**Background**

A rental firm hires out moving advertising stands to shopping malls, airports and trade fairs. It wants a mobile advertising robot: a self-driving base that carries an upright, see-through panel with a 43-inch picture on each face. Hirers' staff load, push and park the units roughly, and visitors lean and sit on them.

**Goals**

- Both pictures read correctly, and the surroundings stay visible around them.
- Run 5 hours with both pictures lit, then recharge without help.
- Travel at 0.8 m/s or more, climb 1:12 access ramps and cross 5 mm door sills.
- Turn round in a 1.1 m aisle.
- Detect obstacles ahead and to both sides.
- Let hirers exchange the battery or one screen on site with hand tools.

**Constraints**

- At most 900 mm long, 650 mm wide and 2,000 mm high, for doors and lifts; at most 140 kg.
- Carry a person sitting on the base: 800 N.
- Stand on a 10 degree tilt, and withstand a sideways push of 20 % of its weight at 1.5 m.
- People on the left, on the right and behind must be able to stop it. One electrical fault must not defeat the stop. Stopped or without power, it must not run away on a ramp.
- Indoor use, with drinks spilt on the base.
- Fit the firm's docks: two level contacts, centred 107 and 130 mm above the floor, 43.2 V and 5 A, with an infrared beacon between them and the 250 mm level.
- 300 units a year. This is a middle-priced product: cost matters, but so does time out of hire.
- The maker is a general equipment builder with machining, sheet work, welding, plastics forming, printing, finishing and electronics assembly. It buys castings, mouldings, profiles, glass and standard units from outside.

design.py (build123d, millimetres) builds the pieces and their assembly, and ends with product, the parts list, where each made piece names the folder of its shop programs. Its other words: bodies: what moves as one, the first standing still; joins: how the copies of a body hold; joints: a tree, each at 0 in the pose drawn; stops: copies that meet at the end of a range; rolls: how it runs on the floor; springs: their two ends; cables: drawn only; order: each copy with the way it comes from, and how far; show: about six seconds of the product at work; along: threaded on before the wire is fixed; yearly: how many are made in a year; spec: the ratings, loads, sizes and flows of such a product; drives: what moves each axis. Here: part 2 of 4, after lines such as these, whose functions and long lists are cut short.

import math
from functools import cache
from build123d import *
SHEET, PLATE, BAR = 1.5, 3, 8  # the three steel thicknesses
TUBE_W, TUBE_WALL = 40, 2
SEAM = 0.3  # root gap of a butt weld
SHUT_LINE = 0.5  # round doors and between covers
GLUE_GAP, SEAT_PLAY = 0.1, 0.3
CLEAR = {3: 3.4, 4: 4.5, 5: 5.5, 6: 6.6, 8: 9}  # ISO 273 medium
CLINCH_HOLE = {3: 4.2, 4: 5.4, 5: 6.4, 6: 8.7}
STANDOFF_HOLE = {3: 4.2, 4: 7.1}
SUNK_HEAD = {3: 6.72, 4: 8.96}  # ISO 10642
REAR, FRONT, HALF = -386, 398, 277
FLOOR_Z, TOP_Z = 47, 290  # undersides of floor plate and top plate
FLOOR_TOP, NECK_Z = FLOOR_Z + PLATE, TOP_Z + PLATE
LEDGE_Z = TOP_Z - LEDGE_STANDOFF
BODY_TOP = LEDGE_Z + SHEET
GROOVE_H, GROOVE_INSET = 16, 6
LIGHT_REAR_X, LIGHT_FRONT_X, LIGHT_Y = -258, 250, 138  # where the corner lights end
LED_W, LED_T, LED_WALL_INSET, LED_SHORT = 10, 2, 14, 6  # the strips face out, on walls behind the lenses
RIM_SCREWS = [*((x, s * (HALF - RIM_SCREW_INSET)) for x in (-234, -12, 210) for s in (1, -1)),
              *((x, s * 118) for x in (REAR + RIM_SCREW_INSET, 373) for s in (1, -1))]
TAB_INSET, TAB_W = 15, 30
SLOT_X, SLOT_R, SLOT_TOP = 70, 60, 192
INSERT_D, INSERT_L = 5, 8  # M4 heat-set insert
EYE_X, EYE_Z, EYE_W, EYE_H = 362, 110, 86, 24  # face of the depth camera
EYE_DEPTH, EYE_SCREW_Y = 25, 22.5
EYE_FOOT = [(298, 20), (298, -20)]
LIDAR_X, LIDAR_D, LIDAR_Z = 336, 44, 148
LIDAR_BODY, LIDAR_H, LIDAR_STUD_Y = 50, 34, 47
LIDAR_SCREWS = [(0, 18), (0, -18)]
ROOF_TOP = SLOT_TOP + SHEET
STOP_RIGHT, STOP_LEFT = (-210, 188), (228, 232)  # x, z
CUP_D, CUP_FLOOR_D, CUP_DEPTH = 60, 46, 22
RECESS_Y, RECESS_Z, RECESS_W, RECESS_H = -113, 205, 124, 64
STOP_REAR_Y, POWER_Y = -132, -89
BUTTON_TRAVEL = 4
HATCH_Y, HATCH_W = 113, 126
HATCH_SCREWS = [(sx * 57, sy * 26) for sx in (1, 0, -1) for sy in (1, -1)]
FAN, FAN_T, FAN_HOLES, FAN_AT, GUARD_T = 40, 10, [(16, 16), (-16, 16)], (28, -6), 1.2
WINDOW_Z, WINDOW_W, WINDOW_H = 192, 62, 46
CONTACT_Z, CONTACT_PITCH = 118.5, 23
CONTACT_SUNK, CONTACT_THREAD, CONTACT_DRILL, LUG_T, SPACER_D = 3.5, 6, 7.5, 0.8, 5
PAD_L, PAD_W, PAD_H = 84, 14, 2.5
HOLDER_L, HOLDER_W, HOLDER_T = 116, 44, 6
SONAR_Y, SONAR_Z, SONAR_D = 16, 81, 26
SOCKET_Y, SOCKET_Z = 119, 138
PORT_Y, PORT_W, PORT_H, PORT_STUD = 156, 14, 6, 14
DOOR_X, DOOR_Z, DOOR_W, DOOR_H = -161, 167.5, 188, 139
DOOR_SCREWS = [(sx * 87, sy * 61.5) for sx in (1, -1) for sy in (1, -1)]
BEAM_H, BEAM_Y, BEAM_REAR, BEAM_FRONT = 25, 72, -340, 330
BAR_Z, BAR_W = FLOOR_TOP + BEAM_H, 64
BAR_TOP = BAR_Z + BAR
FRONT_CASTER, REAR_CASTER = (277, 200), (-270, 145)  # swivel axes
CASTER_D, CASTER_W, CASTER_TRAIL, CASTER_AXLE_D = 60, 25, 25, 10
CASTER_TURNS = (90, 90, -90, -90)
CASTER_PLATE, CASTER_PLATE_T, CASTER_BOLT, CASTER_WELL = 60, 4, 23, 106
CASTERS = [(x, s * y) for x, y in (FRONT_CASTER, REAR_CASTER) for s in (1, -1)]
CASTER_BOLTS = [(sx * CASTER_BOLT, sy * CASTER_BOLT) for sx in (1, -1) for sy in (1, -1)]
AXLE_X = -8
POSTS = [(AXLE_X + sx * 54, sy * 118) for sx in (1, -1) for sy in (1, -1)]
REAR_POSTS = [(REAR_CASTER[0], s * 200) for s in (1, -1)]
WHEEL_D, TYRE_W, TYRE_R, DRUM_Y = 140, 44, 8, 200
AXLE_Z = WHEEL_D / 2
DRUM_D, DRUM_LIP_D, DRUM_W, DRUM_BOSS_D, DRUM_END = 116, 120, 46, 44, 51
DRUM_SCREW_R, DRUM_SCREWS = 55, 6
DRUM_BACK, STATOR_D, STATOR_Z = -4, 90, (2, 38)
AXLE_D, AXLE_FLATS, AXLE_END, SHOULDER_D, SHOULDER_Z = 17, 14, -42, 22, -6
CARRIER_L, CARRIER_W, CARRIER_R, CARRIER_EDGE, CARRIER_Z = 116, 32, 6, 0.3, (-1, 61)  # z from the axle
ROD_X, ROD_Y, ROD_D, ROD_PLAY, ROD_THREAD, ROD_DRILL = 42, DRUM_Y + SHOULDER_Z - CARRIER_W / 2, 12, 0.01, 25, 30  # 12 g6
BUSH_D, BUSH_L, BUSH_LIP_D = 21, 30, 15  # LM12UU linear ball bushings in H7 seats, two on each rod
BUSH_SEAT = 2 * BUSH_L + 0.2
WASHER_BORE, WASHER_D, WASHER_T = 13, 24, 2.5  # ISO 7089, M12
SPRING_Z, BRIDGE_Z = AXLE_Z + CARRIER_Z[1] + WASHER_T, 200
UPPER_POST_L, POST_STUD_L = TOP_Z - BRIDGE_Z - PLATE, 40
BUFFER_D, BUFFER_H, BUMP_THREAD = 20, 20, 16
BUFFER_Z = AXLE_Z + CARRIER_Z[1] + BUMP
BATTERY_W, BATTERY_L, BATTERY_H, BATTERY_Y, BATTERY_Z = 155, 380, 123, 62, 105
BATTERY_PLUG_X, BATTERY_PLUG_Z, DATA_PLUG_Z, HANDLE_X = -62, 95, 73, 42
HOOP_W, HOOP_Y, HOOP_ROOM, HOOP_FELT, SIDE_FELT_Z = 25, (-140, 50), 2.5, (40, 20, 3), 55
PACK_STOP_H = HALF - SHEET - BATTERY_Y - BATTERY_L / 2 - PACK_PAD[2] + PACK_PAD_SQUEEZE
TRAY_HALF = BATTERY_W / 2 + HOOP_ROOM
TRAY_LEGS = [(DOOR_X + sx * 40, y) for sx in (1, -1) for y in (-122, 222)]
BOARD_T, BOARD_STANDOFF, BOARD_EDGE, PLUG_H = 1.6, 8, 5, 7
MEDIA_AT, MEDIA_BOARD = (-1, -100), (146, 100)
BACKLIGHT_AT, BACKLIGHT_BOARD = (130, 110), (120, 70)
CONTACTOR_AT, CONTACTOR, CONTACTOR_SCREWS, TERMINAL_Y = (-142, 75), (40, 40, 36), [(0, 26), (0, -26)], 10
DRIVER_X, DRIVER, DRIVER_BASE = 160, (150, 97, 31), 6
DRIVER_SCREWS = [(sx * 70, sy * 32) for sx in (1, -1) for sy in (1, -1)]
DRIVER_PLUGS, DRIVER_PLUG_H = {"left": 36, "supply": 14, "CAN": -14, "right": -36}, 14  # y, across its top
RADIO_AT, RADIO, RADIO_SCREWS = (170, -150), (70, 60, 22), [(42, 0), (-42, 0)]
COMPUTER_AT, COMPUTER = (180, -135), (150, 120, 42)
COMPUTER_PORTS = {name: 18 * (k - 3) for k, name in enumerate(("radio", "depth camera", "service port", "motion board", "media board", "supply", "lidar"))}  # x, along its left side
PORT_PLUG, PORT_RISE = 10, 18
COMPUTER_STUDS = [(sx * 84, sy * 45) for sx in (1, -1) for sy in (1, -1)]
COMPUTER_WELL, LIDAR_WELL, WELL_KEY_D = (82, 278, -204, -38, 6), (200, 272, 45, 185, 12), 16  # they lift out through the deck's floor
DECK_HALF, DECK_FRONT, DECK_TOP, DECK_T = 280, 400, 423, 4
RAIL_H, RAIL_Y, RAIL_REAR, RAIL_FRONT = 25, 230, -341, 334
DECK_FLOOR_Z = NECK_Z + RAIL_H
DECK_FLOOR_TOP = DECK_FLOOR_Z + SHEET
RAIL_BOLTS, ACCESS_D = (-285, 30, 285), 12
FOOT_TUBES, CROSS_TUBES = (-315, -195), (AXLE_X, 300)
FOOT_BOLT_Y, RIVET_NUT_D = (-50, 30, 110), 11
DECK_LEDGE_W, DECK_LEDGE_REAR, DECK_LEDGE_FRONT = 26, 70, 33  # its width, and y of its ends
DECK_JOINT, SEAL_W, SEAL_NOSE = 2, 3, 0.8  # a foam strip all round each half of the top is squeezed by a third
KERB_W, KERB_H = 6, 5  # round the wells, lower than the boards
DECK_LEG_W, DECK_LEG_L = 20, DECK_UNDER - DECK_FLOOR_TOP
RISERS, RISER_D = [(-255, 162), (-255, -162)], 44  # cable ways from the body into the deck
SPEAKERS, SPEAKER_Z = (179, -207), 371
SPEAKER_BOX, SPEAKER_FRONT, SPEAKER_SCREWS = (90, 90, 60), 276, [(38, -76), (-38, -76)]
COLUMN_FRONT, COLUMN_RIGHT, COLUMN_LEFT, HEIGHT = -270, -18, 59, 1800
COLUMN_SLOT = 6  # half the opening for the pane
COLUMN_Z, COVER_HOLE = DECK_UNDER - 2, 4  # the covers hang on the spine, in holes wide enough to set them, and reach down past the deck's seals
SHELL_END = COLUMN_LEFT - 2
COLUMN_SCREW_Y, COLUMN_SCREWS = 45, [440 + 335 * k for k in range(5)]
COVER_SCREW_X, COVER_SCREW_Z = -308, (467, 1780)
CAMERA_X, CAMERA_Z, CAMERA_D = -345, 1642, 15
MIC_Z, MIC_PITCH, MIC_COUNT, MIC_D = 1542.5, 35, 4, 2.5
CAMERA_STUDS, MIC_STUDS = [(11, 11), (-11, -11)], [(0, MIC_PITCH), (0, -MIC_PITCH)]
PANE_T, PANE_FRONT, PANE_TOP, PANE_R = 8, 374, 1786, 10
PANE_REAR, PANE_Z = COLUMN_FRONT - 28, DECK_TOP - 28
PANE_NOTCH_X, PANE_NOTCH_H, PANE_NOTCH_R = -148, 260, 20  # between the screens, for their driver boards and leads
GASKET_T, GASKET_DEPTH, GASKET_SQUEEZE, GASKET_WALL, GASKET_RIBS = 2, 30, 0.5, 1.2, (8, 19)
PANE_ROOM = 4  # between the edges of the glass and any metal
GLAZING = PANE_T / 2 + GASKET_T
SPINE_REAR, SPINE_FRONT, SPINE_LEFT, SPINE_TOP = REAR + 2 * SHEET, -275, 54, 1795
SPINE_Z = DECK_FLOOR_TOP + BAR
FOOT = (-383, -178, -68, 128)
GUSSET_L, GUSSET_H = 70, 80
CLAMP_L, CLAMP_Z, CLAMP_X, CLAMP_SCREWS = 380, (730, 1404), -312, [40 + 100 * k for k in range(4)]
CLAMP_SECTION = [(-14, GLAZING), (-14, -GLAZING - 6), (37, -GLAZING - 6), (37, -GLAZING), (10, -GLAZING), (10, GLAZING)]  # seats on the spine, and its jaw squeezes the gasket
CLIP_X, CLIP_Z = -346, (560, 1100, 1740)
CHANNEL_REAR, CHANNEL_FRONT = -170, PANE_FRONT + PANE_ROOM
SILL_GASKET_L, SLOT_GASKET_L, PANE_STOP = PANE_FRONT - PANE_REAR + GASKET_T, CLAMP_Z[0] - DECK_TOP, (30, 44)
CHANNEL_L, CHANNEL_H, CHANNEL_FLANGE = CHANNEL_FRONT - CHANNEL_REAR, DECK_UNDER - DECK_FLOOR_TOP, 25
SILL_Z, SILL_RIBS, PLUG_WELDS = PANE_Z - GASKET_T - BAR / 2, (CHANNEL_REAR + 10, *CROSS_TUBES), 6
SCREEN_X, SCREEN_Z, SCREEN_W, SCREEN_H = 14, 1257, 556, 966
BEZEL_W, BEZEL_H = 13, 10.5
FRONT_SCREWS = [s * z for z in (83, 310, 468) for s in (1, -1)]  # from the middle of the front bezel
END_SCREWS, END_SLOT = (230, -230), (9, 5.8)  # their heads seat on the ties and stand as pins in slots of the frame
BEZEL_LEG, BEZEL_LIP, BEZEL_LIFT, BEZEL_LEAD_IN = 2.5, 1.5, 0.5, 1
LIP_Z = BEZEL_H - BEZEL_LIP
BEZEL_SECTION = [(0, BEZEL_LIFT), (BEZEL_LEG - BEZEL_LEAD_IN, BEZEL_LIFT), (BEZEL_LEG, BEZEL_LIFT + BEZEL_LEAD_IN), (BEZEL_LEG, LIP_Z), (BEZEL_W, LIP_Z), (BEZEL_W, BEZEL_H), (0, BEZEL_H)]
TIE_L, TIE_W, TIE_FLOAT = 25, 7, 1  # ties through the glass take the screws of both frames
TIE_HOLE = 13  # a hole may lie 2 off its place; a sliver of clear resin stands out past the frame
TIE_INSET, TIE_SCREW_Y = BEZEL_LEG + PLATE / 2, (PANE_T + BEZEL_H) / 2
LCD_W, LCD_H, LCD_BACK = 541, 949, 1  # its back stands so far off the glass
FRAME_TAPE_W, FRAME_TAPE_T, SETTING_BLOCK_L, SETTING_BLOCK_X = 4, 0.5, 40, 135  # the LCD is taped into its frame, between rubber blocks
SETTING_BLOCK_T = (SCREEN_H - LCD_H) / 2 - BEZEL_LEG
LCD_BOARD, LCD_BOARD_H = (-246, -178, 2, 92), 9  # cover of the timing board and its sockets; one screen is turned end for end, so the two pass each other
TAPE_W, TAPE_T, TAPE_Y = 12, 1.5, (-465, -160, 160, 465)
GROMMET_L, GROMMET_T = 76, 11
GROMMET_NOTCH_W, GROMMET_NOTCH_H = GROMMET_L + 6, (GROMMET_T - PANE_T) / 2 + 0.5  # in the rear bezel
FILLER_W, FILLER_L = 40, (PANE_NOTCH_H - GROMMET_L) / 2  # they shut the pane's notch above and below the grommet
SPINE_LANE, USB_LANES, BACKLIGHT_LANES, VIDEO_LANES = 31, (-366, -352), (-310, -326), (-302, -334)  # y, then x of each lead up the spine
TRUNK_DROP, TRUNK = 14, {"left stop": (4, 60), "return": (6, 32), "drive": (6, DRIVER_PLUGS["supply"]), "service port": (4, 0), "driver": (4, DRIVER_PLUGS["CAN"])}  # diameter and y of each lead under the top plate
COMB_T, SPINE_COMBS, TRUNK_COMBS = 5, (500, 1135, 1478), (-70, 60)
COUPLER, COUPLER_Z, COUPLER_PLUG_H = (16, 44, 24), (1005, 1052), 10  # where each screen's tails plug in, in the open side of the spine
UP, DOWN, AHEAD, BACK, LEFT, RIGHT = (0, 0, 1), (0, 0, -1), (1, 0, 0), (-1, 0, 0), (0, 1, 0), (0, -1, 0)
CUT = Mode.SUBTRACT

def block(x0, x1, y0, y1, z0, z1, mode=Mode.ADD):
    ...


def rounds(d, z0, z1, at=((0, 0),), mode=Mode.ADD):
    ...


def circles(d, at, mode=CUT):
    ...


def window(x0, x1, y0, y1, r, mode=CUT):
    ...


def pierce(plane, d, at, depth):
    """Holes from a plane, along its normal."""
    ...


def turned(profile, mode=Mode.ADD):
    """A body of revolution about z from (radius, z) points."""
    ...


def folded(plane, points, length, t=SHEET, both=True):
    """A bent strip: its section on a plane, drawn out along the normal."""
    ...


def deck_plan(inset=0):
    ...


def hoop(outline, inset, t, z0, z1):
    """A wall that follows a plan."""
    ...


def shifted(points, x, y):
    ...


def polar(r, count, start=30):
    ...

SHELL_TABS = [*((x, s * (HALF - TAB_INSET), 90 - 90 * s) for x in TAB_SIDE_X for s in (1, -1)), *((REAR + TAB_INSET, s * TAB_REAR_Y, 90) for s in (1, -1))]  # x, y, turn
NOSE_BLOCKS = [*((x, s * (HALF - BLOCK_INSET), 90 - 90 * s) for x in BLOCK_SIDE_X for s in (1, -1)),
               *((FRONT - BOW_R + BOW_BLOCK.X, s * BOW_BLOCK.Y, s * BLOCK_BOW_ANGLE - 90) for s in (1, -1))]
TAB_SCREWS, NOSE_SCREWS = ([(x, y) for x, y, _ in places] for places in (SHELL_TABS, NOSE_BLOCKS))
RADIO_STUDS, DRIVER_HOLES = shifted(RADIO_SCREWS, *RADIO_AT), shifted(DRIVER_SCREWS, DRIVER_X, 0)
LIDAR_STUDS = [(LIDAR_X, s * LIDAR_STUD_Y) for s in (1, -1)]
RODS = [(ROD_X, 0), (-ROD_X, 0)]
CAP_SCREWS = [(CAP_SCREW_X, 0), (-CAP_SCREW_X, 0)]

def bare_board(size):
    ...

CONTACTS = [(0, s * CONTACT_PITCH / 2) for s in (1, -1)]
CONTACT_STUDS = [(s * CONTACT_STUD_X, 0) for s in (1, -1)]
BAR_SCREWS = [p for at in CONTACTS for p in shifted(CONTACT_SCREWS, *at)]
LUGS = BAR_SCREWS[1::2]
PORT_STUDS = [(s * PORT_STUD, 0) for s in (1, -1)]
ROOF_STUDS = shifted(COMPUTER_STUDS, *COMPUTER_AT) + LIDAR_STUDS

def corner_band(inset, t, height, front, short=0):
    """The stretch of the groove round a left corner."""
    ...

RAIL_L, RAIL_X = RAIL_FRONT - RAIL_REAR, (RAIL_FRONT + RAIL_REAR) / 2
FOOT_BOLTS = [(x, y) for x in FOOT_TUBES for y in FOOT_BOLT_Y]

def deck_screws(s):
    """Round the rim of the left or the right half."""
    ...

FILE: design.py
@cache
def make_deck_ledge():
    with BuildPart() as ledge:
        hoop(deck_plan, SHEET, DECK_LEDGE_W, -SHEET / 2, SHEET / 2)
        block(REAR, 0, -DECK_HALF, DECK_LEDGE_REAR, -SHEET, SHEET, CUT)
        block(0, DECK_FRONT, -DECK_HALF, DECK_LEDGE_FRONT, -SHEET, SHEET, CUT)
        rounds(CLINCH_HOLE[3], -SHEET, SHEET, deck_screws(1), CUT)
    return ledge.part


def deck_half(s, column, gap):
    """The opening on the left or the right of the pane, less a gap to skirt, column, gasket and the other half."""
    with BuildSketch(mode=Mode.PRIVATE) as outline:
        add(deck_plan(SHEET + gap))
        split(bisect_by=Plane((0, s * (gap - DECK_JOINT / 2), 0), z_dir=(0, s, 0)))  # a short joint ahead of the pane
        window(REAR - 10, COLUMN_FRONT + gap, -s * 10, column + s * gap, 2 * SHEET + gap)
        window(REAR, CHANNEL_FRONT + gap, -GLAZING - gap, GLAZING + gap, 0.5)
    return outline.sketch


def deck_top(s, column):
    """One half of the deck's top. It lies inside the skirt, on ledge, legs and glass channel, and lifts off clear of pane and column."""
    with BuildPart() as top:
        with BuildSketch():
            add(deck_half(s, column, DECK_JOINT))
        extrude(amount=DECK_T)
        with Locations(*((x, y, DECK_T) for x, y in deck_screws(s))):
            CounterSinkHole(CLEAR[3] / 2, SUNK_HEAD[3] / 2, counter_sink_angle=90)
    return top.part


@cache
def make_left_deck_top():
    return deck_top(1, COLUMN_LEFT)


@cache
def make_right_deck_top():
    return deck_top(-1, COLUMN_RIGHT)


@cache
def make_deck_leg():
    with BuildPart() as leg:
        with BuildSketch():
            RectangleRounded(DECK_LEG_W, DECK_LEG_W, 2 * SHEET)
            RectangleRounded(DECK_LEG_W - 2 * SHEET, DECK_LEG_W - 2 * SHEET, SHEET, mode=CUT)
        extrude(amount=DECK_LEG_L)
    return leg.part


@cache
def make_channel_side():
    with BuildPart() as side:
        folded(Plane.YZ, [(CHANNEL_FLANGE, CHANNEL_H), (0, CHANNEL_H), (0, 0), (CHANNEL_FLANGE, 0)], CHANNEL_L)
        with BuildSketch(Plane.XZ), Locations((0, SILL_Z - DECK_FLOOR_TOP)), GridLocations(CHANNEL_L / PLUG_WELDS, 0, PLUG_WELDS, 1):
            Circle(3)  # plug welds to the bar
        extrude(amount=-SHEET, mode=CUT)
    return side.part


@cache
def make_sill_rib():
    with BuildPart() as rib:
        with BuildSketch() as outline:
            Rectangle(CHANNEL_FLANGE - SHEET, CHANNEL_H - 2 * SHEET, align=Align.MIN)
            chamfer(outline.vertices().group_by(Axis.X)[0], 3)
        extrude(amount=SHEET)
    return rib.part


@cache
def make_channel_bar():
    with BuildPart() as bar:
        Box(CHANNEL_L, 2 * GLAZING, BAR)
    return bar.part


@cache
def make_pane_stop():  # shuts the front of the channel
    with BuildPart() as stop:
        with BuildSketch():
            RectangleRounded(*PANE_STOP, 2, align=(Align.CENTER, Align.MAX))
        extrude(amount=PLATE)
    return stop.part


@cache
def make_pane_pad():  # between the front edge of the glass and its stop
    with BuildPart() as pad:
        with BuildSketch():
            Rectangle(2 * GLAZING, GASKET_DEPTH, align=(Align.CENTER, Align.MAX))
        extrude(amount=PANE_ROOM)
    return pad.part


GRIP = PANE_T / 2 - GASKET_SQUEEZE
GASKET_LIPS = [p for z in GASKET_RIBS for p in ((GLAZING - GASKET_WALL, z - 1.5), (GRIP, z - 0.3), (GRIP, z + 0.3), (GLAZING - GASKET_WALL, z + 1.5))]
GASKET_MOUTH = [(GRIP, GASKET_DEPTH), (GRIP, GASKET_DEPTH - 0.8), (GLAZING - GASKET_WALL, GASKET_DEPTH - 2)]
GASKET_HALF = [(GLAZING, 0), (GLAZING, GASKET_DEPTH), *GASKET_MOUTH, *GASKET_LIPS[::-1], (GLAZING - GASKET_WALL, GASKET_T)]
GASKET_SECTION = [*GASKET_HALF, *((-y, z) for y, z in GASKET_HALF[::-1])]  # three lips a side press on the glass; the outer one keeps water out


def gasket(length):
    with BuildPart() as rubber:
        with BuildSketch(Plane.YZ):
            Polygon(*GASKET_SECTION, align=None)
        extrude(amount=length / 2, both=True)
    return rubber.part


@cache
def make_sill_gasket():
    return gasket(SILL_GASKET_L)


@cache
def make_slot_gasket():
    return gasket(SLOT_GASKET_L)


@cache
def make_edge_gasket():
    return gasket(CLAMP_L)


# ================================================================ column and screens

SPINE_SCREWS = [z + dz for z in CLAMP_Z for dz in CLAMP_SCREWS]


@cache
def make_spine():
    with BuildPart() as spine:
        folded(Plane.XY.offset(SPINE_Z), [(SPINE_REAR, SPINE_LEFT), (SPINE_REAR, GLAZING), (SPINE_FRONT, GLAZING), (SPINE_FRONT, SPINE_LEFT)], SPINE_TOP - SPINE_Z, PLATE, both=False)
        with BuildSketch(Plane.XZ.offset(-GLAZING)):
            circles(CLEAR[6], [(CLAMP_X, z) for z in SPINE_SCREWS], Mode.ADD)
            circles(CLEAR[4], [(CLIP_X, z) for z in CLIP_Z], Mode.ADD)
            window(CAMERA_X - 12, CAMERA_X + 12, MIC_Z - 40, CAMERA_Z + 12, 10, Mode.ADD)  # camera and microphone leads
            for z in (620, 790, 920, 1310):
                window(CLIP_X - 18, CLIP_X + 16, z, z + 110, 12, Mode.ADD)
        extrude(amount=-PLATE, mode=CUT)
        block(CLAMP_X - 38, SPINE_FRONT, GLAZING, GLAZING + 16, SCREEN_Z - 24, SCREEN_Z + 24, CUT)  # screen leads
        pierce(Plane.YZ.offset(SPINE_REAR), 3, [(COLUMN_SCREW_Y, z) for z in COLUMN_SCREWS], PLATE)
    return spine.part


@cache
def make_spine_foot():
    with BuildPart() as foot:
        with BuildSketch():
            window(FOOT_TUBES[0] - 17, *FOOT[1:], 8, Mode.ADD)
            window(FOOT[0], FOOT_TUBES[0], FOOT[2], SPINE_LEFT + 8, 8, Mode.ADD)
            window(-288, -222, -48, -12, 10)
            window(-260, -220, 66, 108, 10)
            circles(CLEAR[8], FOOT_BOLTS)
        extrude(amount=BAR)
    return foot.part


@cache
def make_gusset():
    with BuildPart() as gusset:
        with BuildSketch():
            Polygon((6, 0), (GUSSET_L, 0), (GUSSET_L, 8), (8, GUSSET_H), (0, GUSSET_H), (0, 6), align=None)
        extrude(amount=PLATE)
    return gusset.part


@cache
def make_cover_tab():
    flange = SPINE_FRONT - PLATE - COVER_SCREW_X
    with BuildPart() as tab:
        folded(Plane.XY, [(flange, -30), (flange, 0), (-10, 0)], 20)
        pierce(Plane.XZ, CLINCH_HOLE[3], [(0, 0)], SHEET)
    return tab.part


@cache
def make_clamp_bar():
    with BuildPart() as bar:
        with BuildSketch():
            Polygon(*CLAMP_SECTION, align=None)
        extrude(amount=CLAMP_L)
        pierce(Plane.XZ.offset(-GLAZING), 6, [(0, z) for z in CLAMP_SCREWS], 20)
    return bar.part


@cache
def make_notch_filler():
    with BuildPart() as filler:
        with BuildSketch():
            Rectangle(FILLER_W, FILLER_L)
        extrude(amount=PANE_T)
    return filler.part


TIE_TAPS = [(s * TIE_SCREW_Y, 0) for s in (1, -1)]


@cache
def make_screen_tie():
    with BuildPart() as tie:
        with BuildSketch():
            RectangleRounded(TIE_L, TIE_W, 1)
            circles(3, TIE_TAPS)
        extrude(amount=PLATE)
    return tie.part


MICS = [(0, (k - (MIC_COUNT - 1) / 2) * MIC_PITCH) for k in range(MIC_COUNT)]
SHELL_STUDS = shifted(CAMERA_STUDS, CAMERA_X, CAMERA_Z) + shifted(MIC_STUDS, CAMERA_X, MIC_Z)


@cache
def make_column_shell():
    section = [(REAR, SHELL_END), (REAR, COLUMN_RIGHT), (COLUMN_FRONT, COLUMN_RIGHT), (COLUMN_FRONT, -COLUMN_SLOT)]
    with BuildPart() as shell:
        folded(Plane.XY.offset(COLUMN_Z), section, HEIGHT - COLUMN_Z, both=False)
        with BuildSketch(Plane.XZ.offset(-COLUMN_RIGHT)):
            circles(CAMERA_D, [(CAMERA_X, CAMERA_Z)], Mode.ADD)
            circles(MIC_D, shifted(MICS, CAMERA_X, MIC_Z), Mode.ADD)
            circles(3, SHELL_STUDS, Mode.ADD)
        extrude(amount=-SHEET, mode=CUT)
        pierce(Plane.YZ.offset(REAR), COVER_HOLE, [(COLUMN_SCREW_Y, z) for z in COLUMN_SCREWS], SHEET)
    return shell.part


@cache
def make_column_cover():
    section = [(COLUMN_FRONT, COLUMN_SLOT), (COLUMN_FRONT, COLUMN_LEFT), (REAR + SHEET, COLUMN_LEFT), (REAR + SHEET, COLUMN_SCREW_Y - 10)]
    with BuildPart() as cover:
        folded(Plane.XY.offset(COLUMN_Z), section, HEIGHT - COLUMN_Z, both=False)
        pierce(Plane.YZ.offset(REAR + SHEET), COVER_HOLE, [(COLUMN_SCREW_Y, z) for z in COLUMN_SCREWS], SHEET)
        pierce(Plane.XZ.offset(-COLUMN_LEFT), COVER_HOLE, [(COVER_SCREW_X, z) for z in COVER_SCREW_Z], SHEET)
    return cover.part


@cache
def make_column_cap():
    rear, front, right, left = REAR + SHEET, COLUMN_FRONT - SHEET, COLUMN_RIGHT + SHEET, COLUMN_LEFT - SHEET - SEAM
    with BuildPart() as cap:
        with BuildSketch():
            window(rear, front - SEAM, right, left, 2, Mode.ADD)
            window(rear - 2, rear + 2 * SHEET, COLUMN_SCREW_Y - 11, left + 2, 0.5)  # the cover's lip
            window(front - 4, front + 2, -COLUMN_SLOT - 1, COLUMN_SLOT + 1, 0.5)  # bend relief
        extrude(amount=-SHEET)
        folded(Plane.XZ, [(COLUMN_FRONT, PANE_TOP + PANE_ROOM - HEIGHT), (COLUMN_FRONT, 0), (front - 6, 0)], 2 * (COLUMN_SLOT - SHUT_LINE))  # shuts the slot over the pane
    return cap.part


@cache
def make_shell_clip():
    wall = COLUMN_RIGHT + SHEET - GLAZING
    with BuildPart() as clip:
        folded(Plane.XY, [(9, 0), (-15, 0), (-15, wall + SHEET), (-34, wall + SHEET)], TAB_W)
        pierce(Plane.XZ, CLINCH_HOLE[4], [(0, 0)], SHEET)
    return clip.part


def keyhole(d, x, y, mouth):
    """A cable's seat in a comb, and the narrower slit that it is pushed in by."""
    circles(d, [(x, y)])
    with Locations((x, (y + mouth) / 2)):
        Rectangle(0.6 * d, abs(mouth - y), mode=CUT)


@cache
def make_spine_comb():
    face = SPINE_LANE + 12
    with BuildPart() as comb:
        with BuildSketch():
            window(SPINE_REAR + PLATE + 0.5, SPINE_FRONT - PLATE - 0.5, GLAZING + PLATE, face, PLATE, Mode.ADD)
            for d, lanes in ((3.5, USB_LANES), (3, BACKLIGHT_LANES)):
                for x in lanes:
                    keyhole(d, x, SPINE_LANE, face)
            for x in VIDEO_LANES:
                window(x - 0.5, x + 0.5, SPINE_LANE - 13, face + 1, 0.4)  # flat cable
        extrude(amount=COMB_T)
    return comb.part


@cache
def make_trunk_comb():
    with BuildPart() as comb:
        with BuildSketch():
            window(TRUNK["driver"][1] - 10, TRUNK["left stop"][1] + 10, -TRUNK_DROP - 10, 0, 2, Mode.ADD)
            for d, y in TRUNK.values():
                keyhole(d, y, -TRUNK_DROP, -TRUNK_DROP - 10)
        extrude(amount=COMB_T)
    return comb.part


def mitred(length, screws=()):
    with BuildSketch(Plane.YZ) as section:
        Polygon(*BEZEL_SECTION, align=None)
    extrude(section.sketch, amount=length / 2, both=True)
    with BuildSketch() as mitres:
        Polygon((-length / 2, 0), (length / 2, 0), (length / 2 - BEZEL_W, BEZEL_W), (BEZEL_W - length / 2, BEZEL_W), align=None)
    extrude(mitres.sketch, amount=BEZEL_H, mode=Mode.INTERSECT)
    for x in screws:
        with Locations(Plane.XZ), Locations((x, BEZEL_H / 2)):
            CounterSinkHole(CLEAR[3] / 2, SUNK_HEAD[3] / 2, BEZEL_LEG, 90)


@cache
def make_end_bezel():
    with BuildPart() as bar:
        mitred(SCREEN_W)
        with BuildSketch(Plane.XZ), Locations(*((x, BEZEL_H / 2) for x in END_SCREWS)):
            SlotOverall(*END_SLOT)
        extrude(amount=-BEZEL_LEG, mode=CUT)
    return bar.part


@cache
def make_front_bezel():
    with BuildPart() as bar:
        mitred(SCREEN_H, FRONT_SCREWS)
    return bar.part


@cache
def make_rear_bezel():
    with BuildPart() as bar:
        mitred(SCREEN_H)
        block(-GROMMET_NOTCH_W / 2, GROMMET_NOTCH_W / 2, 0, BEZEL_LEG, 0, GROMMET_NOTCH_H, CUT)
    return bar.part


# ================================================================ bought units

TIES = [*((SCREEN_X + SCREEN_W / 2 - TIE_INSET, SCREEN_Z + z, AHEAD) for z in FRONT_SCREWS),
        *((SCREEN_X + x, SCREEN_Z + SCREEN_H / 2 - TIE_INSET, UP) for x in END_SCREWS),
        *((SCREEN_X + x, SCREEN_Z - SCREEN_H / 2 + TIE_INSET + TIE_FLOAT, DOWN) for x in END_SCREWS)]  # x, z, and the side that its screws come from


@cache
def make_pane():
    with BuildPart() as pane:
        with BuildSketch(Plane.XZ) as outline:
            Polygon((PANE_REAR, PANE_Z), (PANE_FRONT, PANE_Z), (PANE_FRONT, PANE_TOP), (PANE_REAR, PANE_TOP), align=None)
            fillet(outline.vertices().sort_by_distance((PANE_FRONT, PANE_TOP))[0], PANE_R)
            fillet(outline.vertices().sort_by_distance((PANE_FRONT, PANE_Z))[0], PANE_ROOM)
            window(PANE_REAR - 2 * PANE_NOTCH_R, PANE_NOTCH_X, SCREEN_Z - PANE_NOTCH_H / 2, SCREEN_Z + PANE_NOTCH_H / 2, PANE_NOTCH_R)
            circles(TIE_HOLE, [(x, z) for x, z, _ in TIES])
        extrude(amount=PANE_T / 2, both=True)
    return pane.part


@cache
def make_tie_potting():  # keeps the steel off the glass and takes up the place of its hole
    with BuildPart() as potting:
        with BuildSketch(Plane.YZ):
            Circle((TIE_HOLE - GLUE_GAP) / 2)
            Rectangle(TIE_W, PLATE, mode=CUT)
        extrude(amount=PANE_T / 2, both=True)
    return potting.part


@cache
def make_lcd():
    with BuildPart() as lcd:
        block(-LCD_W / 2, LCD_W / 2, -LCD_H / 2, LCD_H / 2, LCD_BACK, LIP_Z - FRAME_TAPE_T)
        block(*LCD_BOARD, LCD_BACK - LCD_BOARD_H, LCD_BACK)
    return lcd.part


@cache
def make_frame_tape():
    with BuildPart() as tape:
        with BuildSketch(Plane.XY.offset(LIP_Z)):
            Rectangle(LCD_W, LCD_H)
            Rectangle(LCD_W - 2 * FRAME_TAPE_W, LCD_H - 2 * FRAME_TAPE_W, mode=CUT)
        extrude(amount=-FRAME_TAPE_T)
    return tape.part


@cache
def make_setting_block():
    with BuildPart() as rubber:
        Box(SETTING_BLOCK_L, SETTING_BLOCK_T, SETTING_BLOCK_T, align=(Align.CENTER, Align.CENTER, Align.MAX))
    return rubber.part


@cache
def make_screen_coupler():  # with the plugs of lead and tail in it
    pitch = VIDEO_LANES[0] - BACKLIGHT_LANES[0]
    with BuildPart() as coupler:
        Box(*COUPLER)
        for x, width in ((pitch / 2, 38), (-pitch / 2, 8)):
            with Locations((x, 0)):
                Box(5, width, COUPLER[2] + 2 * COUPLER_PLUG_H)
    return coupler.part


@cache
def make_foam_tape():  # the frame squeezes it by a third against the glass
    with BuildPart() as tape:
        block(6 - LCD_W / 2, LCD_W / 2 - 6, -TAPE_W / 2, TAPE_W / 2, LCD_BACK - TAPE_T, LCD_BACK)
    return tape.part


@cache
def make_screen_grommet():  # lines the way between the column's lips and the rear bezels
    with BuildPart() as grommet:
        with BuildSketch():
            Rectangle(GROMMET_T, GROMMET_L)
            RectangleRounded(GROMMET_T - 3, GROMMET_L - 12, 3, mode=CUT)
        extrude(amount=8, both=True)
    return grommet.part


@cache
def make_deck_seal(s, column):  # stuck to the edge of its half; its nose leads it in
    with BuildPart() as seal:
        with BuildSketch():
            add(deck_half(s, column, DECK_JOINT - SEAL_W))
        extrude(amount=DECK_T)
        chamfer(seal.edges().group_by(Axis.Z)[0] + seal.edges().group_by(Axis.Z)[-1], SEAL_NOSE)
        with BuildSketch():
            add(deck_half(s, column, DECK_JOINT))
        extrude(amount=DECK_T, mode=CUT)
        if s < 0:  # the left strip alone shuts the joint between the halves; the ends of the right one butt against it
            split(bisect_by=Plane.XZ.offset(SEAL_W - DECK_JOINT / 2))
    return seal.part


@cache
def make_kerb(x0, x1, y0, y1, r):
    with BuildPart() as kerb:
        with BuildSketch():
            window(x0 - KERB_W, x1 + KERB_W, y0 - KERB_W, y1 + KERB_W, r + KERB_W, Mode.ADD)
            window(x0, x1, y0, y1, r)
        extrude(amount=KERB_H)
    return kerb.part


@cache
def make_blind_grommet():
    r = WELL_KEY_D / 2
    with BuildPart() as grommet:
        turned([(0, -2), (r + 0.8, -2), (r + 0.8, 0), (r, 0), (r, SHEET), (r + 2, SHEET), (r + 2, SHEET + 2), (0, SHEET + 2)])
    return grommet.part


@cache
def make_riser_grommet():
    r = RISER_D / 2
    with BuildPart() as grommet:
        turned([(r - 3, -2), (r + 1, -2), (r + 1, 0), (r, 0), (r, SHEET), (r + 3, SHEET), (r + 3, SHEET + 2), (r - 3, SHEET + 2)])
    return grommet.part


@cache
def ring(bore, outside, z0, z1):
    with BuildPart() as part:
        rounds(outside, z0, z1)
        rounds(bore, z0, z1, mode=CUT)
    return part.part


@cache
def make_axle():
    low, high = STATOR_Z
    with BuildPart() as axle:
        turned([(0, AXLE_END), (AXLE_D / 2 - 1, AXLE_END), (AXLE_D / 2, AXLE_END + 1), (AXLE_D / 2, SHOULDER_Z), (SHOULDER_D / 2, SHOULDER_Z), (SHOULDER_D / 2, low),
                (STATOR_D / 2, low), (STATOR_D / 2, high), (0, high)])
        for s in (1, -1):
            block(-AXLE_D, AXLE_D, s * AXLE_FLATS / 2, s * AXLE_D, AXLE_END, SHOULDER_Z, CUT)
    return axle.part


@cache
def make_drum():
    low, high = STATOR_Z[0] - 0.1, STATOR_Z[1] + 0.1
    bore, room, heads = SHOULDER_D / 2 + 0.05, STATOR_D / 2 + 0.5, polar(DRUM_SCREW_R, DRUM_SCREWS)
    with BuildPart() as drum:
        turned([(0, DRUM_END), (DRUM_BOSS_D / 2 - 2, DRUM_END), (DRUM_BOSS_D / 2, DRUM_END - 2), (DRUM_BOSS_D / 2, DRUM_W), (DRUM_LIP_D / 2 - 0.5, DRUM_W), (DRUM_LIP_D / 2, DRUM_W - 0.5),
                (DRUM_LIP_D / 2, TYRE_W), (DRUM_D / 2, TYRE_W), (DRUM_D / 2, DRUM_BACK), (bore, DRUM_BACK), (bore, low), (room, low), (room, high), (0, high)])
        rounds(5.7, DRUM_W, DRUM_W + 1.6, heads)  # the cover's screws
        with BuildSketch(Plane.XY.offset(DRUM_W + 0.5)), Locations(*heads):
            RegularPolygon(1, 6, major_radius=False)
        extrude(amount=2, mode=CUT)
    return drum.part


@cache
def make_tyre():
    with BuildPart() as tyre:
        rounds(WHEEL_D, 0, TYRE_W)
        fillet(tyre.edges().filter_by(GeomType.CIRCLE), TYRE_R)
        rounds(DRUM_D, 0, TYRE_W, mode=CUT)
    return tyre.part


@cache
def make_buffer():
    with BuildPart() as buffer:
        turned([(0, 0), (BUFFER_D / 2 - 2, 0), (BUFFER_D / 2, 2), (BUFFER_D / 2, BUFFER_H), (3, BUFFER_H), (3, BUFFER_H + 12), (0, BUFFER_H + 12)])
    return buffer.part


CROWN_TOP, CROWN_T, CROWN_D = -8, 4, 50  # below the caster's plate


@cache
def make_caster_plate():
    with BuildPart() as plate:
        with BuildSketch():
            RectangleRounded(CASTER_PLATE, CASTER_PLATE, 6)
            circles(CLEAR[6], CASTER_BOLTS)
        extrude(amount=-CASTER_PLATE_T)
        under = CROWN_TOP - CROWN_T
        turned([(0, -CASTER_PLATE_T), (CROWN_D / 2, -CASTER_PLATE_T), (CROWN_D / 2 - 1, CROWN_TOP), (7, CROWN_TOP), (7, under), (11, under), (11, under - 2), (0, under - 2)])
    return plate.part


@cache
def make_caster_fork():
    axle, leg, under = CASTER_D / 2 - BAR_Z, CASTER_W / 2 + 0.5, CROWN_TOP - CROWN_T
    with BuildPart() as fork:
        rounds(CROWN_D, under, CROWN_TOP)
        rounds(14.1, under, CROWN_TOP, mode=CUT)
        for s in (1, -1):
            with BuildSketch(Plane.XZ.offset(s * leg)):
                Polygon((-17, under), (-CASTER_TRAIL - 9, axle), (-CASTER_TRAIL + 7, axle - 5), (17, under), align=None)
                circles(18, [(-CASTER_TRAIL, axle)], Mode.ADD)
            extrude(amount=s * CROWN_T, dir=RIGHT)
        with Locations((-CASTER_TRAIL, 0, axle)):
            Cylinder(CASTER_AXLE_D / 2, 2 * (leg + CROWN_T + 0.5), rotation=(90, 0, 0))
    return fork.part


@cache
def make_caster_wheel():
    with BuildPart() as wheel:
        Cylinder(CASTER_D / 2, CASTER_W)
        fillet(wheel.edges().filter_by(GeomType.CIRCLE), 5)
        Hole(CASTER_AXLE_D / 2 + 0.05)
    return wheel.part


@cache
def make_battery():
    end = BATTERY_L / 2
    with BuildPart() as pack:
        block(-BATTERY_W / 2, BATTERY_W / 2, -end, end, 0, BATTERY_H)
        fillet(pack.edges().filter_by(Axis.Y), 3)
        for z, size in ((BATTERY_PLUG_Z, 24), (DATA_PLUG_Z, 10)):
            block(BATTERY_PLUG_X, BATTERY_PLUG_X + size, end, end + 16, z - size / 2, z + size / 2)
        with BuildSketch(Plane.YZ.offset(HANDLE_X)), Locations((end, BATTERY_H / 2)):  # handle
            RectangleRounded(42, BATTERY_H - 8, 10)
            RectangleRounded(34, BATTERY_H - 16, 6, mode=CUT)
        extrude(amount=8, both=True)
    return pack.part


@cache
def flat_pad(size):
    with BuildPart() as pad:
        Box(*size, align=(Align.CENTER, Align.CENTER, Align.MIN))
    return pad.part


def cased(size, flange, holes, hole_d, t=PLATE):
    """A unit in its case on a fixing flange."""
    with BuildSketch() as base:
        RectangleRounded(*flange, 4)
        circles(hole_d, holes)
    extrude(base.sketch, amount=t)
    with BuildSketch() as case:
        RectangleRounded(*size[:2], 4)
    extrude(case.sketch, amount=size[2])

@cache
def make_motor_driver():
    length, width, height = DRIVER
    with BuildPart() as driver:
        cased((length - 22, width, height), (length, width), DRIVER_SCREWS, 4, DRIVER_BASE)
        for y in DRIVER_PLUGS.values():
            block(0, 30, y - 9, y + 9, height, height + DRIVER_PLUG_H)
    return driver.part


@cache
def make_contactor():
    length, width, height = CONTACTOR
    with BuildPart() as contactor:
        cased(CONTACTOR, (length - 20, width + 24), CONTACTOR_SCREWS, CLEAR[4])
        rounds(13, height, height + PLUG_H, [(0, TERMINAL_Y), (0, -TERMINAL_Y)])  # terminals, under boots
    return contactor.part


@cache
def make_radio():
    with BuildPart() as radio:
        cased(RADIO, (RADIO[0] + 28, RADIO[1]), RADIO_SCREWS, CLEAR[4])
        rounds(9, RADIO[2], RADIO[2] + 45, [(22, 20), (22, -20)])  # aerials, under the plastic nose
    return radio.part


@cache
def make_computer():
    length, width, height = COMPUTER
    with BuildPart() as computer:
        cased(COMPUTER, (length + 36, width), COMPUTER_STUDS, CLEAR[4])
        with Locations((0, 0, height)), GridLocations(10, 0, 13, 1):
            Box(5, width, 14, mode=CUT)  # cooling fins
        with Locations(*((x, (width + PORT_PLUG) / 2, PORT_RISE) for x in COMPUTER_PORTS.values())):
            Box(12, PORT_PLUG, 9)  # plugs
    return computer.part


def bought_board(size, sink, sockets):
    with BuildPart() as board:
        add(bare_board(size))
        block(-sink / 2, sink / 2, -sink / 2, sink / 2, BOARD_T, 14)
        with Locations((0, 0, 14)), GridLocations(5, 0, int(sink / 5) - 1, 1):
            Box(2.5, sink, 16, mode=CUT)
        block(-size[0] / 2, 14 - size[0] / 2, -sockets / 2, sockets / 2, BOARD_T, 14)
    return board.part


@cache
def make_media_board():
    return bought_board(MEDIA_BOARD, 45, 80)


@cache
def make_backlight_driver():
    return bought_board(BACKLIGHT_BOARD, 40, 48)


@cache
def make_speaker():
    width, height, depth = SPEAKER_BOX
    with BuildPart() as speaker:
        block(-width / 2, width / 2, -depth, 0, 0, height)
        block(-width / 2, width / 2, SPEAKER_SCREWS[0][1] - 8, -depth, 0, PLATE)
        rounds(CLEAR[4], 0, PLATE, SPEAKER_SCREWS, CUT)
        with Locations((0, -6, SPEAKER_Z - DECK_FLOOR_TOP)):
            Cone(31, 10, 12, rotation=(90, 0, 0), mode=CUT)
    return speaker.part


@cache
def make_lidar():
    with BuildPart() as lidar:
        rounds(LIDAR_D, LIDAR_Z - ROOF_TOP, 0)
        fillet(lidar.edges().sort_by(Axis.Z)[0], 3)
        with BuildSketch():
            RectangleRounded(LIDAR_BODY, LIDAR_BODY, 4)
        extrude(amount=LIDAR_H)
        rounds(3, LIDAR_H - 7, LIDAR_H, LIDAR_SCREWS, CUT)
    return lidar.part


@cache
def make_depth_camera():
    with BuildPart() as camera:
        with BuildSketch():
            SlotOverall(EYE_W, EYE_H)
        extrude(amount=-EYE_DEPTH)
        rounds(11, -1, 0, [(-24, 0), (0, 0), (24, 0)], CUT)  # lenses
        rounds(3, -EYE_DEPTH, 5 - EYE_DEPTH, [(EYE_SCREW_Y, 0), (-EYE_SCREW_Y, 0)], CUT)
    return camera.part


@cache
def make_column_camera():
    with BuildPart() as camera:
        block(-15, 15, -15, 15, -6, 0)
        rounds(CAMERA_D - 0.4, -16, SHEET)
        rounds(CLEAR[3], -6, 0, CAMERA_STUDS, CUT)
    return camera.part


@cache
def make_microphones():
    half = MIC_COUNT * MIC_PITCH / 2 - 8
    with BuildPart() as array:
        block(-9, 9, -half, half, -6, 0)
        rounds(CLEAR[3], -6, 0, MIC_STUDS, CUT)
        rounds(4, -1.5, 0, MICS, CUT)
    return array.part


@cache
def switch_body(collar_d, collar_h):
    """A 22 mm panel switch; its plunger runs in a chamber behind the panel."""
    with BuildPart() as body:
        turned([(6, collar_h), (collar_d / 2 - 1, collar_h), (collar_d / 2, collar_h - 1), (collar_d / 2, 0), (11, 0), (11, -14), (10, -14), (10, -36), (0, -36),
                (0, -2 - BUTTON_TRAVEL), (7.6, -2 - BUTTON_TRAVEL), (7.6, 0), (6, 0)])
    return body.part


@cache
def switch_cap(d, under, top, dish=0):
    with BuildPart() as cap:
        turned([(0, -2), (7.5, -2), (7.5, 0), (5.9, 0), (5.9, under), (d / 2, under), (d / 2, top), (0, top)])
        fillet(cap.faces().sort_by(Axis.Z)[-1].edges(), (top - under) / 3)
        if dish:
            rounds(dish, top - 0.5, top, mode=CUT)
    return cap.part


@cache
def threaded_head(head_d, thread_d, length):
    """A round sensor or socket that a nut holds in a panel."""
    with BuildPart() as head:
        turned([(0, 2), (head_d / 2 - 5, 2), (head_d / 2 - 4, 3), (head_d / 2 - 1, 3), (head_d / 2, 2), (head_d / 2, 0), (thread_d / 2, 0), (thread_d / 2, -length), (0, -length)])
    return head.part


@cache
def make_cable_lug():
    with BuildPart() as lug:
        rounds(7, 0, LUG_T)
        block(0, 9, -2, 2, 0, LUG_T)
        block(7, 11, -2, 2, 0, 8)
        rounds(3.2, 0, LUG_T, mode=CUT)
    return lug.part


@cache
def make_service_port():
    with BuildPart() as port:
        block(-PORT_STUD - 5, PORT_STUD + 5, -6, 6, -6, 0)
        block(-8, 8, -5, 5, -18, -6)
        with BuildSketch():
            SlotOverall(PORT_W, PORT_H)
        extrude(amount=SHEET)
        with BuildSketch(Plane.XY.offset(SHEET)):
            SlotOverall(8.4, 2.6)  # USB-C
        extrude(amount=-6.5, mode=CUT)
        rounds(CLEAR[3], -6, 0, PORT_STUDS, CUT)
    return port.part


@cache
def make_beacon_receiver():
    with BuildPart() as receiver:
        block(-25, 25, -12, 12, -14, 0)
    return receiver.part


@cache
def make_fan():
    with BuildPart() as fan:
        with BuildSketch():
            RectangleRounded(FAN, FAN, 4)
            circles(CLEAR[3], [(x, s * y) for x, y in FAN_HOLES for s in (1, -1)])
            Circle(19, mode=CUT)
            Circle(10)
            with PolarLocations(14.5, 7):
                Rectangle(10, 2)
        extrude(amount=-FAN_T)
    return fan.part


@cache
def make_fan_guard():
    eyes = [(x, s * y) for x, y in FAN_HOLES for s in (1, -1)]
    with BuildPart() as guard:
        with BuildSketch():
            for r in (18, 12, 6):
                Circle(r)
                Circle(r - GUARD_T, mode=CUT)
            for angle in (45, -45):
                Rectangle(FAN + 4, GUARD_T, rotation=angle)
            circles(6.5, eyes, Mode.ADD)
            circles(CLEAR[3], eyes)
        extrude(amount=-GUARD_T)
    return guard.part


@cache
def make_contact_spacer():  # the lug is clamped on metal, not on the plastic holder
    return ring(3.2, SPACER_D, 0, HOLDER_T + PAD_H - CONTACT_SUNK)


@cache
def make_rail_plug():
    with BuildPart() as plug:
        with BuildSketch():
            RectangleRounded(TUBE_W, RAIL_H, 2 * TUBE_WALL)
        extrude(amount=2)
        with BuildSketch():
            RectangleRounded(TUBE_W - 2 * TUBE_WALL, RAIL_H - 2 * TUBE_WALL, TUBE_WALL)
        extrude(amount=-11)
    return plug.part


@cache
def make_rivet_nut():
    with BuildPart() as nut:
        turned([(4, SHEET), (7.5, SHEET), (7.5, 0), (RIVET_NUT_D / 2, 0), (RIVET_NUT_D / 2, -15), (4, -15)])
    return nut.part


@cache
def make_led_strip(front):
    return corner_band(LED_WALL_INSET - LED_T, LED_T, LED_W, front, LED_SHORT)


# ================================================================ standard parts

HEADS = {"ISO4762": {3: (5.5, 3), 4: (7, 4), 5: (8.5, 5), 6: (10, 6), 8: (13, 8)}, "ISO7380": {3: (5.7, 1.65), 4: (7.6, 2.2), 5: (9.5, 2.75), 6: (10.5, 3.3), 8: (14, 4.4)}}
KEYS = {"ISO4762": {3: 2.5, 4: 3, 5: 4, 6: 5, 8: 6}, "ISO7380": {3: 2, 4: 2.5, 5: 3, 6: 4, 8: 5}, "ISO10642": {3: 2, 4: 2.5}}
LOCK_NUTS = {3: (5.5, 2.4, 4), 4: (7, 3.2, 5)}  # across flats, hexagon, overall
CLINCH_NUTS = {3: (6.3, 1.5), 4: (7.9, 2), 5: (8.7, 2), 6: (11, 4)}


@cache
def hex_nut(d, across, height):
    with BuildPart() as nut:
        with BuildSketch():
            RegularPolygon(across / 2, 6, major_radius=False, rotation=30)
            Circle(d / 2, mode=CUT)
        extrude(amount=height)
    return nut.part


@cache
def standard(name):
    """A fastener by its designation."""
    kind, size = name.split(" M")
    d, length = (*map(int, size.split("x")), 0)[:2]
    with BuildPart() as part:
        if kind == "ISO10511":
            across, hexagon, height = LOCK_NUTS[d]
            add(hex_nut(d, across, hexagon))
            turned([(d / 2, hexagon), (0.47 * across, hexagon), (0.47 * across, height - 0.5), (0.4 * across, height), (d / 2, height)])
        elif kind == "CLINCH":
            body, height = CLINCH_NUTS[d]
            turned([(d / 2, -0.9), (CLINCH_HOLE[d] / 2, -0.9), (CLINCH_HOLE[d] / 2, 0), (body / 2, 0), (body / 2, height), (d / 2, height)])
        elif kind in ("STANDOFF", "INSERT"):
            add(ring(d, STANDOFF_HOLE[d], 0, length) if kind == "STANDOFF" else ring(d, INSERT_D, -length, 0))
        elif kind == "ISO7089":
            add(ring(WASHER_BORE, WASHER_D, 0, WASHER_T))
        elif kind in ("STUD", "ROD"):
            rounds(d, 0, length if kind == "STUD" else -length)
        else:
            if kind == "ISO10642":
                top, head = 0, [(d / 2, (d - SUNK_HEAD[d]) / 2), (SUNK_HEAD[d] / 2, 0)]
            else:
                across, top = HEADS[kind][d]
                crown = [(across / 2, 0.9 * top), (0.45 * across, top)] if kind == "ISO4762" else [(across / 2, 0.15 * top), (0.45 * across, 0.4 * top), (0.22 * across, top)]
                head = [(d / 2, 0), (across / 2, 0), *crown]
            turned([(0, -length), (0.4 * d, -length), (d / 2, 0.1 * d - length), *head, (0, top)])
            with BuildSketch(Plane.XY.offset(top)):
                RegularPolygon(KEYS[kind][d] / 2, 6, major_radius=False)
            extrude(amount=-0.35 * d, mode=CUT)
    return part.part


# ================================================================ where every copy stands

def facing(x, y, z, axis=UP):
    """A place whose z points along axis; on a wall, its y points up."""
    across = AHEAD if axis in (UP, DOWN) else Vector(UP).cross(Vector(axis))
    return Plane((x, y, z), x_dir=across, z_dir=axis).location


def level(points, z, axis=UP):
    return [facing(x, y, z, axis) for x, y in points]


def on(places, points, z=0, flip=False):
    """Points of a piece's own x and y, at height z in it, for each of its places."""
    return [at * Pos(x, y, z) * Rot(180 * flip, 0, 0) for at in places for x, y in points]


def rear(y, z, depth=0):
    """On the rear wall, looking out, so far inside its outer face."""
    return facing(REAR + depth, y, z, BACK)


MIDDLE = [(0, 0)]
SIDES = {"left": 1, "right": -1}
HUBS = [facing(AXLE_X, s * DRUM_Y, AXLE_Z, (0, s, 0)) for s in SIDES.values()]
STRUTS = [Pos(AXLE_X, s * ROD_Y, 0) * Rot(0, 0, 90 - 90 * s) for s in SIDES.values()]
SWIVELS = [Pos(x, y, BAR_Z) for x, y in CASTERS]
FORKS = [at * Rot(0, 0, turn) for at, turn in zip(SWIVELS, CASTER_TURNS)]
SCREENS = [Pos(SCREEN_X, 0, SCREEN_Z) * Rot(-90 * s, 0, 0) * Pos(0, 0, PANE_T / 2) for s in SIDES.values()]
CUPS = [facing(STOP_LEFT[0], HALF - CUP_DEPTH, STOP_LEFT[1], LEFT), facing(STOP_RIGHT[0], CUP_DEPTH - HALF, STOP_RIGHT[1], RIGHT)]
STOPS = [*CUPS, rear(STOP_REAR_Y, RECESS_Z, CUP_DEPTH)]
POWER = [rear(POWER_Y, RECESS_Z, CUP_DEPTH)]
HATCH = [rear(HATCH_Y, RECESS_Z, SHEET)]
FAN_SEAT = on(HATCH, [FAN_AT])
HOLDER = [rear(0, CONTACT_Z, SHEET)]
PORT = [rear(PORT_Y, SOCKET_Z, SHEET)]
SONARS = [rear(s * SONAR_Y, SONAR_Z) for s in (1, -1)]
DOOR = [facing(DOOR_X, HALF - SHEET, DOOR_Z, LEFT)]
EYE = [facing(EYE_X, 0, EYE_Z, AHEAD)]
TRAY = [Pos(DOOR_X, BATTERY_Y, BATTERY_Z)]
BOARD_Z = DECK_FLOOR_Z + BOARD_STANDOFF
TIE_PLACES = [Plane((x, 0, z), x_dir=LEFT, z_dir=way).location for x, z, way in TIES]
GROOVE_Z = BODY_TOP + GROOVE_H / 2
LIGHTS = [Pos(0, 0, GROOVE_Z) * Rot(turn, 0, 0) for turn in (0, 180)]
DECK_SCREWS = deck_screws(1) + deck_screws(-1)
CHANNEL_X = (CHANNEL_REAR + CHANNEL_FRONT) / 2
RAIL_NUTS = [(x, s * RAIL_Y) for x in RAIL_BOLTS for s in (1, -1)]
SHELL_WALL = COLUMN_RIGHT + SHEET

AT = {
    # chassis
    "Floor plate": [Pos(0, 0, FLOOR_Z)],
    "Floor beam": [Pos((BEAM_REAR + BEAM_FRONT) / 2, s * BEAM_Y, FLOOR_TOP) for s in (1, -1)],
    "Front bar": [Pos(FRONT_CASTER[0], 0, BAR_Z)],
    "Rear bar": [Pos(REAR_CASTER[0], 0, BAR_Z)],
    "Lower post": level(POSTS, FLOOR_TOP),
    "Post stud": level(POSTS, BRIDGE_Z + (PLATE + POST_STUD_L) / 2),
    "Upper post": level(POSTS, BRIDGE_Z + PLATE),
    "Rear post": level(REAR_POSTS, BAR_TOP),
    "Post foot screw": level(POSTS, FLOOR_Z, DOWN),
    "Rear post screw": level(REAR_POSTS, BAR_Z, DOWN),
    "Post head screw": level(POSTS + REAR_POSTS, NECK_Z),
    "Top plate": [Pos(0, 0, TOP_Z)],
    "Rail nut": level(RAIL_NUTS, TOP_Z, DOWN),
    "Trunk comb": [facing(x, 0, TOP_Z, AHEAD) for x in TRUNK_COMBS],
    "Rim screw": level(RIM_SCREWS, NECK_Z),
    "Caster plate": SWIVELS,
    "Caster fork": FORKS,
    "Caster wheel": [at * facing(-CASTER_TRAIL, 0, CASTER_D / 2 - BAR_Z, LEFT) for at in FORKS],
    "Caster screw": on(SWIVELS, CASTER_BOLTS, -CASTER_PLATE_T, True),
    # hub motors
    "Axle": HUBS,
    "Drum": HUBS,
    "Tyre": HUBS,
    # suspension
    "Carrier": on(STRUTS, MIDDLE, AXLE_Z),
    "Axle cap": on(STRUTS, MIDDLE, AXLE_Z - AXLE_FLATS / 2 - BAR),
    "Cap screw": on(STRUTS, CAP_SCREWS, AXLE_Z - AXLE_FLATS / 2 - BAR, True),
    "Bush": [at * Pos(0, 0, k * BUSH_L) for at in on(STRUTS, RODS, AXLE_Z + CARRIER_Z[1] - BUSH_SEAT) for k in range(2)],
    "Spring seat": on(STRUTS, RODS, SPRING_Z - WASHER_T),
    "Guide rod": on(STRUTS, RODS, FLOOR_TOP),
    "Droop pad": on(STRUTS, RODS, FLOOR_TOP),
    "Spring": on(STRUTS, RODS, SPRING_Z),
    "Spring bridge": [Pos(AXLE_X, 0, BRIDGE_Z)],
    "Rod foot screw": on(STRUTS, RODS, FLOOR_Z, True),
    "Rod head screw": on(STRUTS, RODS, BRIDGE_Z + PLATE),
    "Bump post": on(STRUTS, MIDDLE, BUFFER_Z + BUFFER_H),
    "Bump post screw": on(STRUTS, MIDDLE, BRIDGE_Z + PLATE),
    "Buffer": on(STRUTS, MIDDLE, BUFFER_Z),
    # battery and electronics of the base
    "Battery tray": TRAY,
    "Battery": TRAY,
    "Battery hoop": on(TRAY, [(0, y) for y in HOOP_Y]),
    "Hoop felt": [TRAY[0] * Pos(x, y, z) * Rot(0, turn, 0) for y in HOOP_Y
                  for x, z, turn in ((0, BATTERY_H + HOOP_ROOM, 180), (TRAY_HALF, SIDE_FELT_Z, -90), (-TRAY_HALF, SIDE_FELT_Z, 90))],
    "Tray leg": [Pos(x, y, FLOOR_TOP) * Rot(0, 0, 180 * (y < 0)) for x, y in TRAY_LEGS],
    "Tray nut": level(TRAY_LEGS, FLOOR_TOP + SHEET),
    "Tray screw": level(TRAY_LEGS, FLOOR_Z, DOWN),
    "Motor driver": [Pos(DRIVER_X, 0, FLOOR_TOP)],
    "Driver screw": level(DRIVER_HOLES, FLOOR_Z, DOWN),
    "Radio": level([RADIO_AT], FLOOR_TOP),
    "Unit stud": level(RADIO_STUDS, FLOOR_Z),
    "Unit nut": level(RADIO_STUDS, FLOOR_TOP + PLATE),
    "Camera bracket": [Pos(EYE_FOOT[0][0], 0, BAR_TOP)],
    "Camera bracket screw": level(EYE_FOOT, BAR_TOP + PLATE),
    "Depth camera": EYE,
    "Depth camera screw": on(EYE, [(EYE_SCREW_Y, 0), (-EYE_SCREW_Y, 0)], -EYE_DEPTH - PLATE, True),
    "Computer": level([COMPUTER_AT], ROOF_TOP),
    "Computer nut": level(ROOF_STUDS[:4], ROOF_TOP + PLATE),
    "Lidar": [Pos(LIDAR_X, 0, ROOF_TOP)],
    "Lidar bracket": [Pos(LIDAR_X, 0, ROOF_TOP)],
    "Lidar screw": level(shifted(LIDAR_SCREWS, LIDAR_X, 0), ROOF_TOP + LIDAR_H + SHEET),
    "Lidar nut": level(ROOF_STUDS[4:], ROOF_TOP + SHEET),
    # body shell
    "Body skin": [Pos()],
    "Slot wall": [Pos()],
    "Slot roof": [Pos(0, 0, SLOT_TOP)],
    "Roof stud": level(ROOF_STUDS, SLOT_TOP),
    "Ledge": [Pos(0, 0, LEDGE_Z)],
    "Ledge standoff": level(RIM_SCREWS, LEDGE_Z),
    "Side strip": [facing((LIGHT_REAR_X + LIGHT_FRONT_X) / 2, s * (HALF - GROOVE_INSET - SHEET), GROOVE_Z, (0, s, 0)) for s in (1, -1)],
    "Rear strip": [rear(0, GROOVE_Z, GROOVE_INSET + SHEET)],
    "Front strip": [Pos(FRONT - GROOVE_INSET, 0, BODY_TOP)],
    "Front light": LIGHTS,
    "Rear light": LIGHTS,
    "Front LED wall": LIGHTS,
    "Rear LED wall": LIGHTS,
    "Front LED strip": LIGHTS,
    "Rear LED strip": LIGHTS,
    "Shell tab": [Pos(x, y, FLOOR_TOP) * Rot(0, 0, turn) for x, y, turn in SHELL_TABS],
    "Tab nut": level(TAB_SCREWS, FLOOR_TOP + SHEET),
    "Tab screw": level(TAB_SCREWS, FLOOR_Z, DOWN),
    "Stop cup": CUPS,
    "Recess box": [rear(RECESS_Y, RECESS_Z, CUP_DEPTH)],
    "Stop switch": STOPS,
    "Stop button": STOPS,
    "Power switch": POWER,
    "Power button": POWER,
    "Switch nut": on(STOPS + POWER, MIDDLE, -SHEET, True),
    "Door frame": on(DOOR, MIDDLE, -PLATE),
    "Door nut": on(DOOR, DOOR_SCREWS, -PLATE, True),
    "Battery door": DOOR,
    "Pack stop": on(DOOR, MIDDLE, 0, True),
    "Pack pad": on(DOOR, MIDDLE, -PACK_STOP_H, True),
    "Door screw": on(DOOR, DOOR_SCREWS, SHEET),
    "Hatch frame": on(HATCH, MIDDLE, -SHEET),
    "Hatch nut": on(HATCH, HATCH_SCREWS, -SHEET, True),
    "Service hatch": HATCH,
    "Hatch screw": on(HATCH, HATCH_SCREWS, SHEET),
    "Fan": FAN_SEAT,
    "Fan guard": on(FAN_SEAT, MIDDLE, -FAN_T),
    "Fan stud": on(FAN_SEAT, FAN_HOLES, SHEET, True),
    "Fan nut": on(FAN_SEAT, FAN_HOLES, -FAN_T - GUARD_T, True),
    "Dock window": [rear(0, WINDOW_Z, SHEET + PLATE)],
    "Beacon receiver": [rear(0, WINDOW_Z, SHEET + PLATE)],
    "Contact holder": HOLDER,
    "Charging bar": on(HOLDER, CONTACTS, PAD_H - CONTACT_SUNK),
    "Contact spacer": on(HOLDER, LUGS, -HOLDER_T),
    "Cable lug": on(HOLDER, LUGS, -HOLDER_T, True),
    "Contact screw": [at for p in BAR_SCREWS for at in on(HOLDER, [p], -HOLDER_T - LUG_T * (p in LUGS), True)],
    "Holder stud": on(HOLDER, CONTACT_STUDS, SHEET, True),
    "Holder nut": on(HOLDER, CONTACT_STUDS, -HOLDER_T, True),
    "Sonar": SONARS,
    "Sonar nut": on(SONARS, MIDDLE, -SHEET, True),
    "Charging socket": [rear(SOCKET_Y, SOCKET_Z)],
    "Socket nut": [facing(REAR + SHEET, SOCKET_Y, SOCKET_Z, AHEAD)],
    "Service port": PORT,
    "Port stud": on(PORT, PORT_STUDS, SHEET, True),
    "Port nut": on(PORT, PORT_STUDS, -6, True),
    "Nose": [Pos()],
    "Nose block": [Pos(x, y, FLOOR_TOP) * Rot(0, 0, turn) for x, y, turn in NOSE_BLOCKS],
    "Nose insert": level(NOSE_SCREWS, FLOOR_TOP, DOWN),
    "Nose screw": level(NOSE_SCREWS, FLOOR_Z, DOWN),
    # deck
    "Deck rail": [Pos(RAIL_X, s * RAIL_Y, NECK_Z) for s in (1, -1)],
    "Rail plug": [facing(x, s * RAIL_Y, NECK_Z + RAIL_H / 2, way) for x, way in ((RAIL_FRONT, AHEAD), (RAIL_REAR, BACK)) for s in (1, -1)],
    "Rail screw": level(RAIL_NUTS, NECK_Z + TUBE_WALL),
    "Cross tube": [Pos(x, 0, NECK_Z) * Rot(0, 0, 90) for x in CROSS_TUBES],
    "Foot tube": [Pos(x, 0, NECK_Z) * Rot(0, 0, 90) for x in FOOT_TUBES],
    "Rivet nut": level(FOOT_BOLTS, DECK_FLOOR_Z),
    "Deck floor": [Pos(0, 0, DECK_FLOOR_Z)],
    "Riser grommet": level(RISERS, DECK_FLOOR_Z),
    "Blind grommet": level(LIDAR_STUDS, DECK_FLOOR_Z),
    "Computer kerb": [Pos(0, 0, DECK_FLOOR_TOP)],
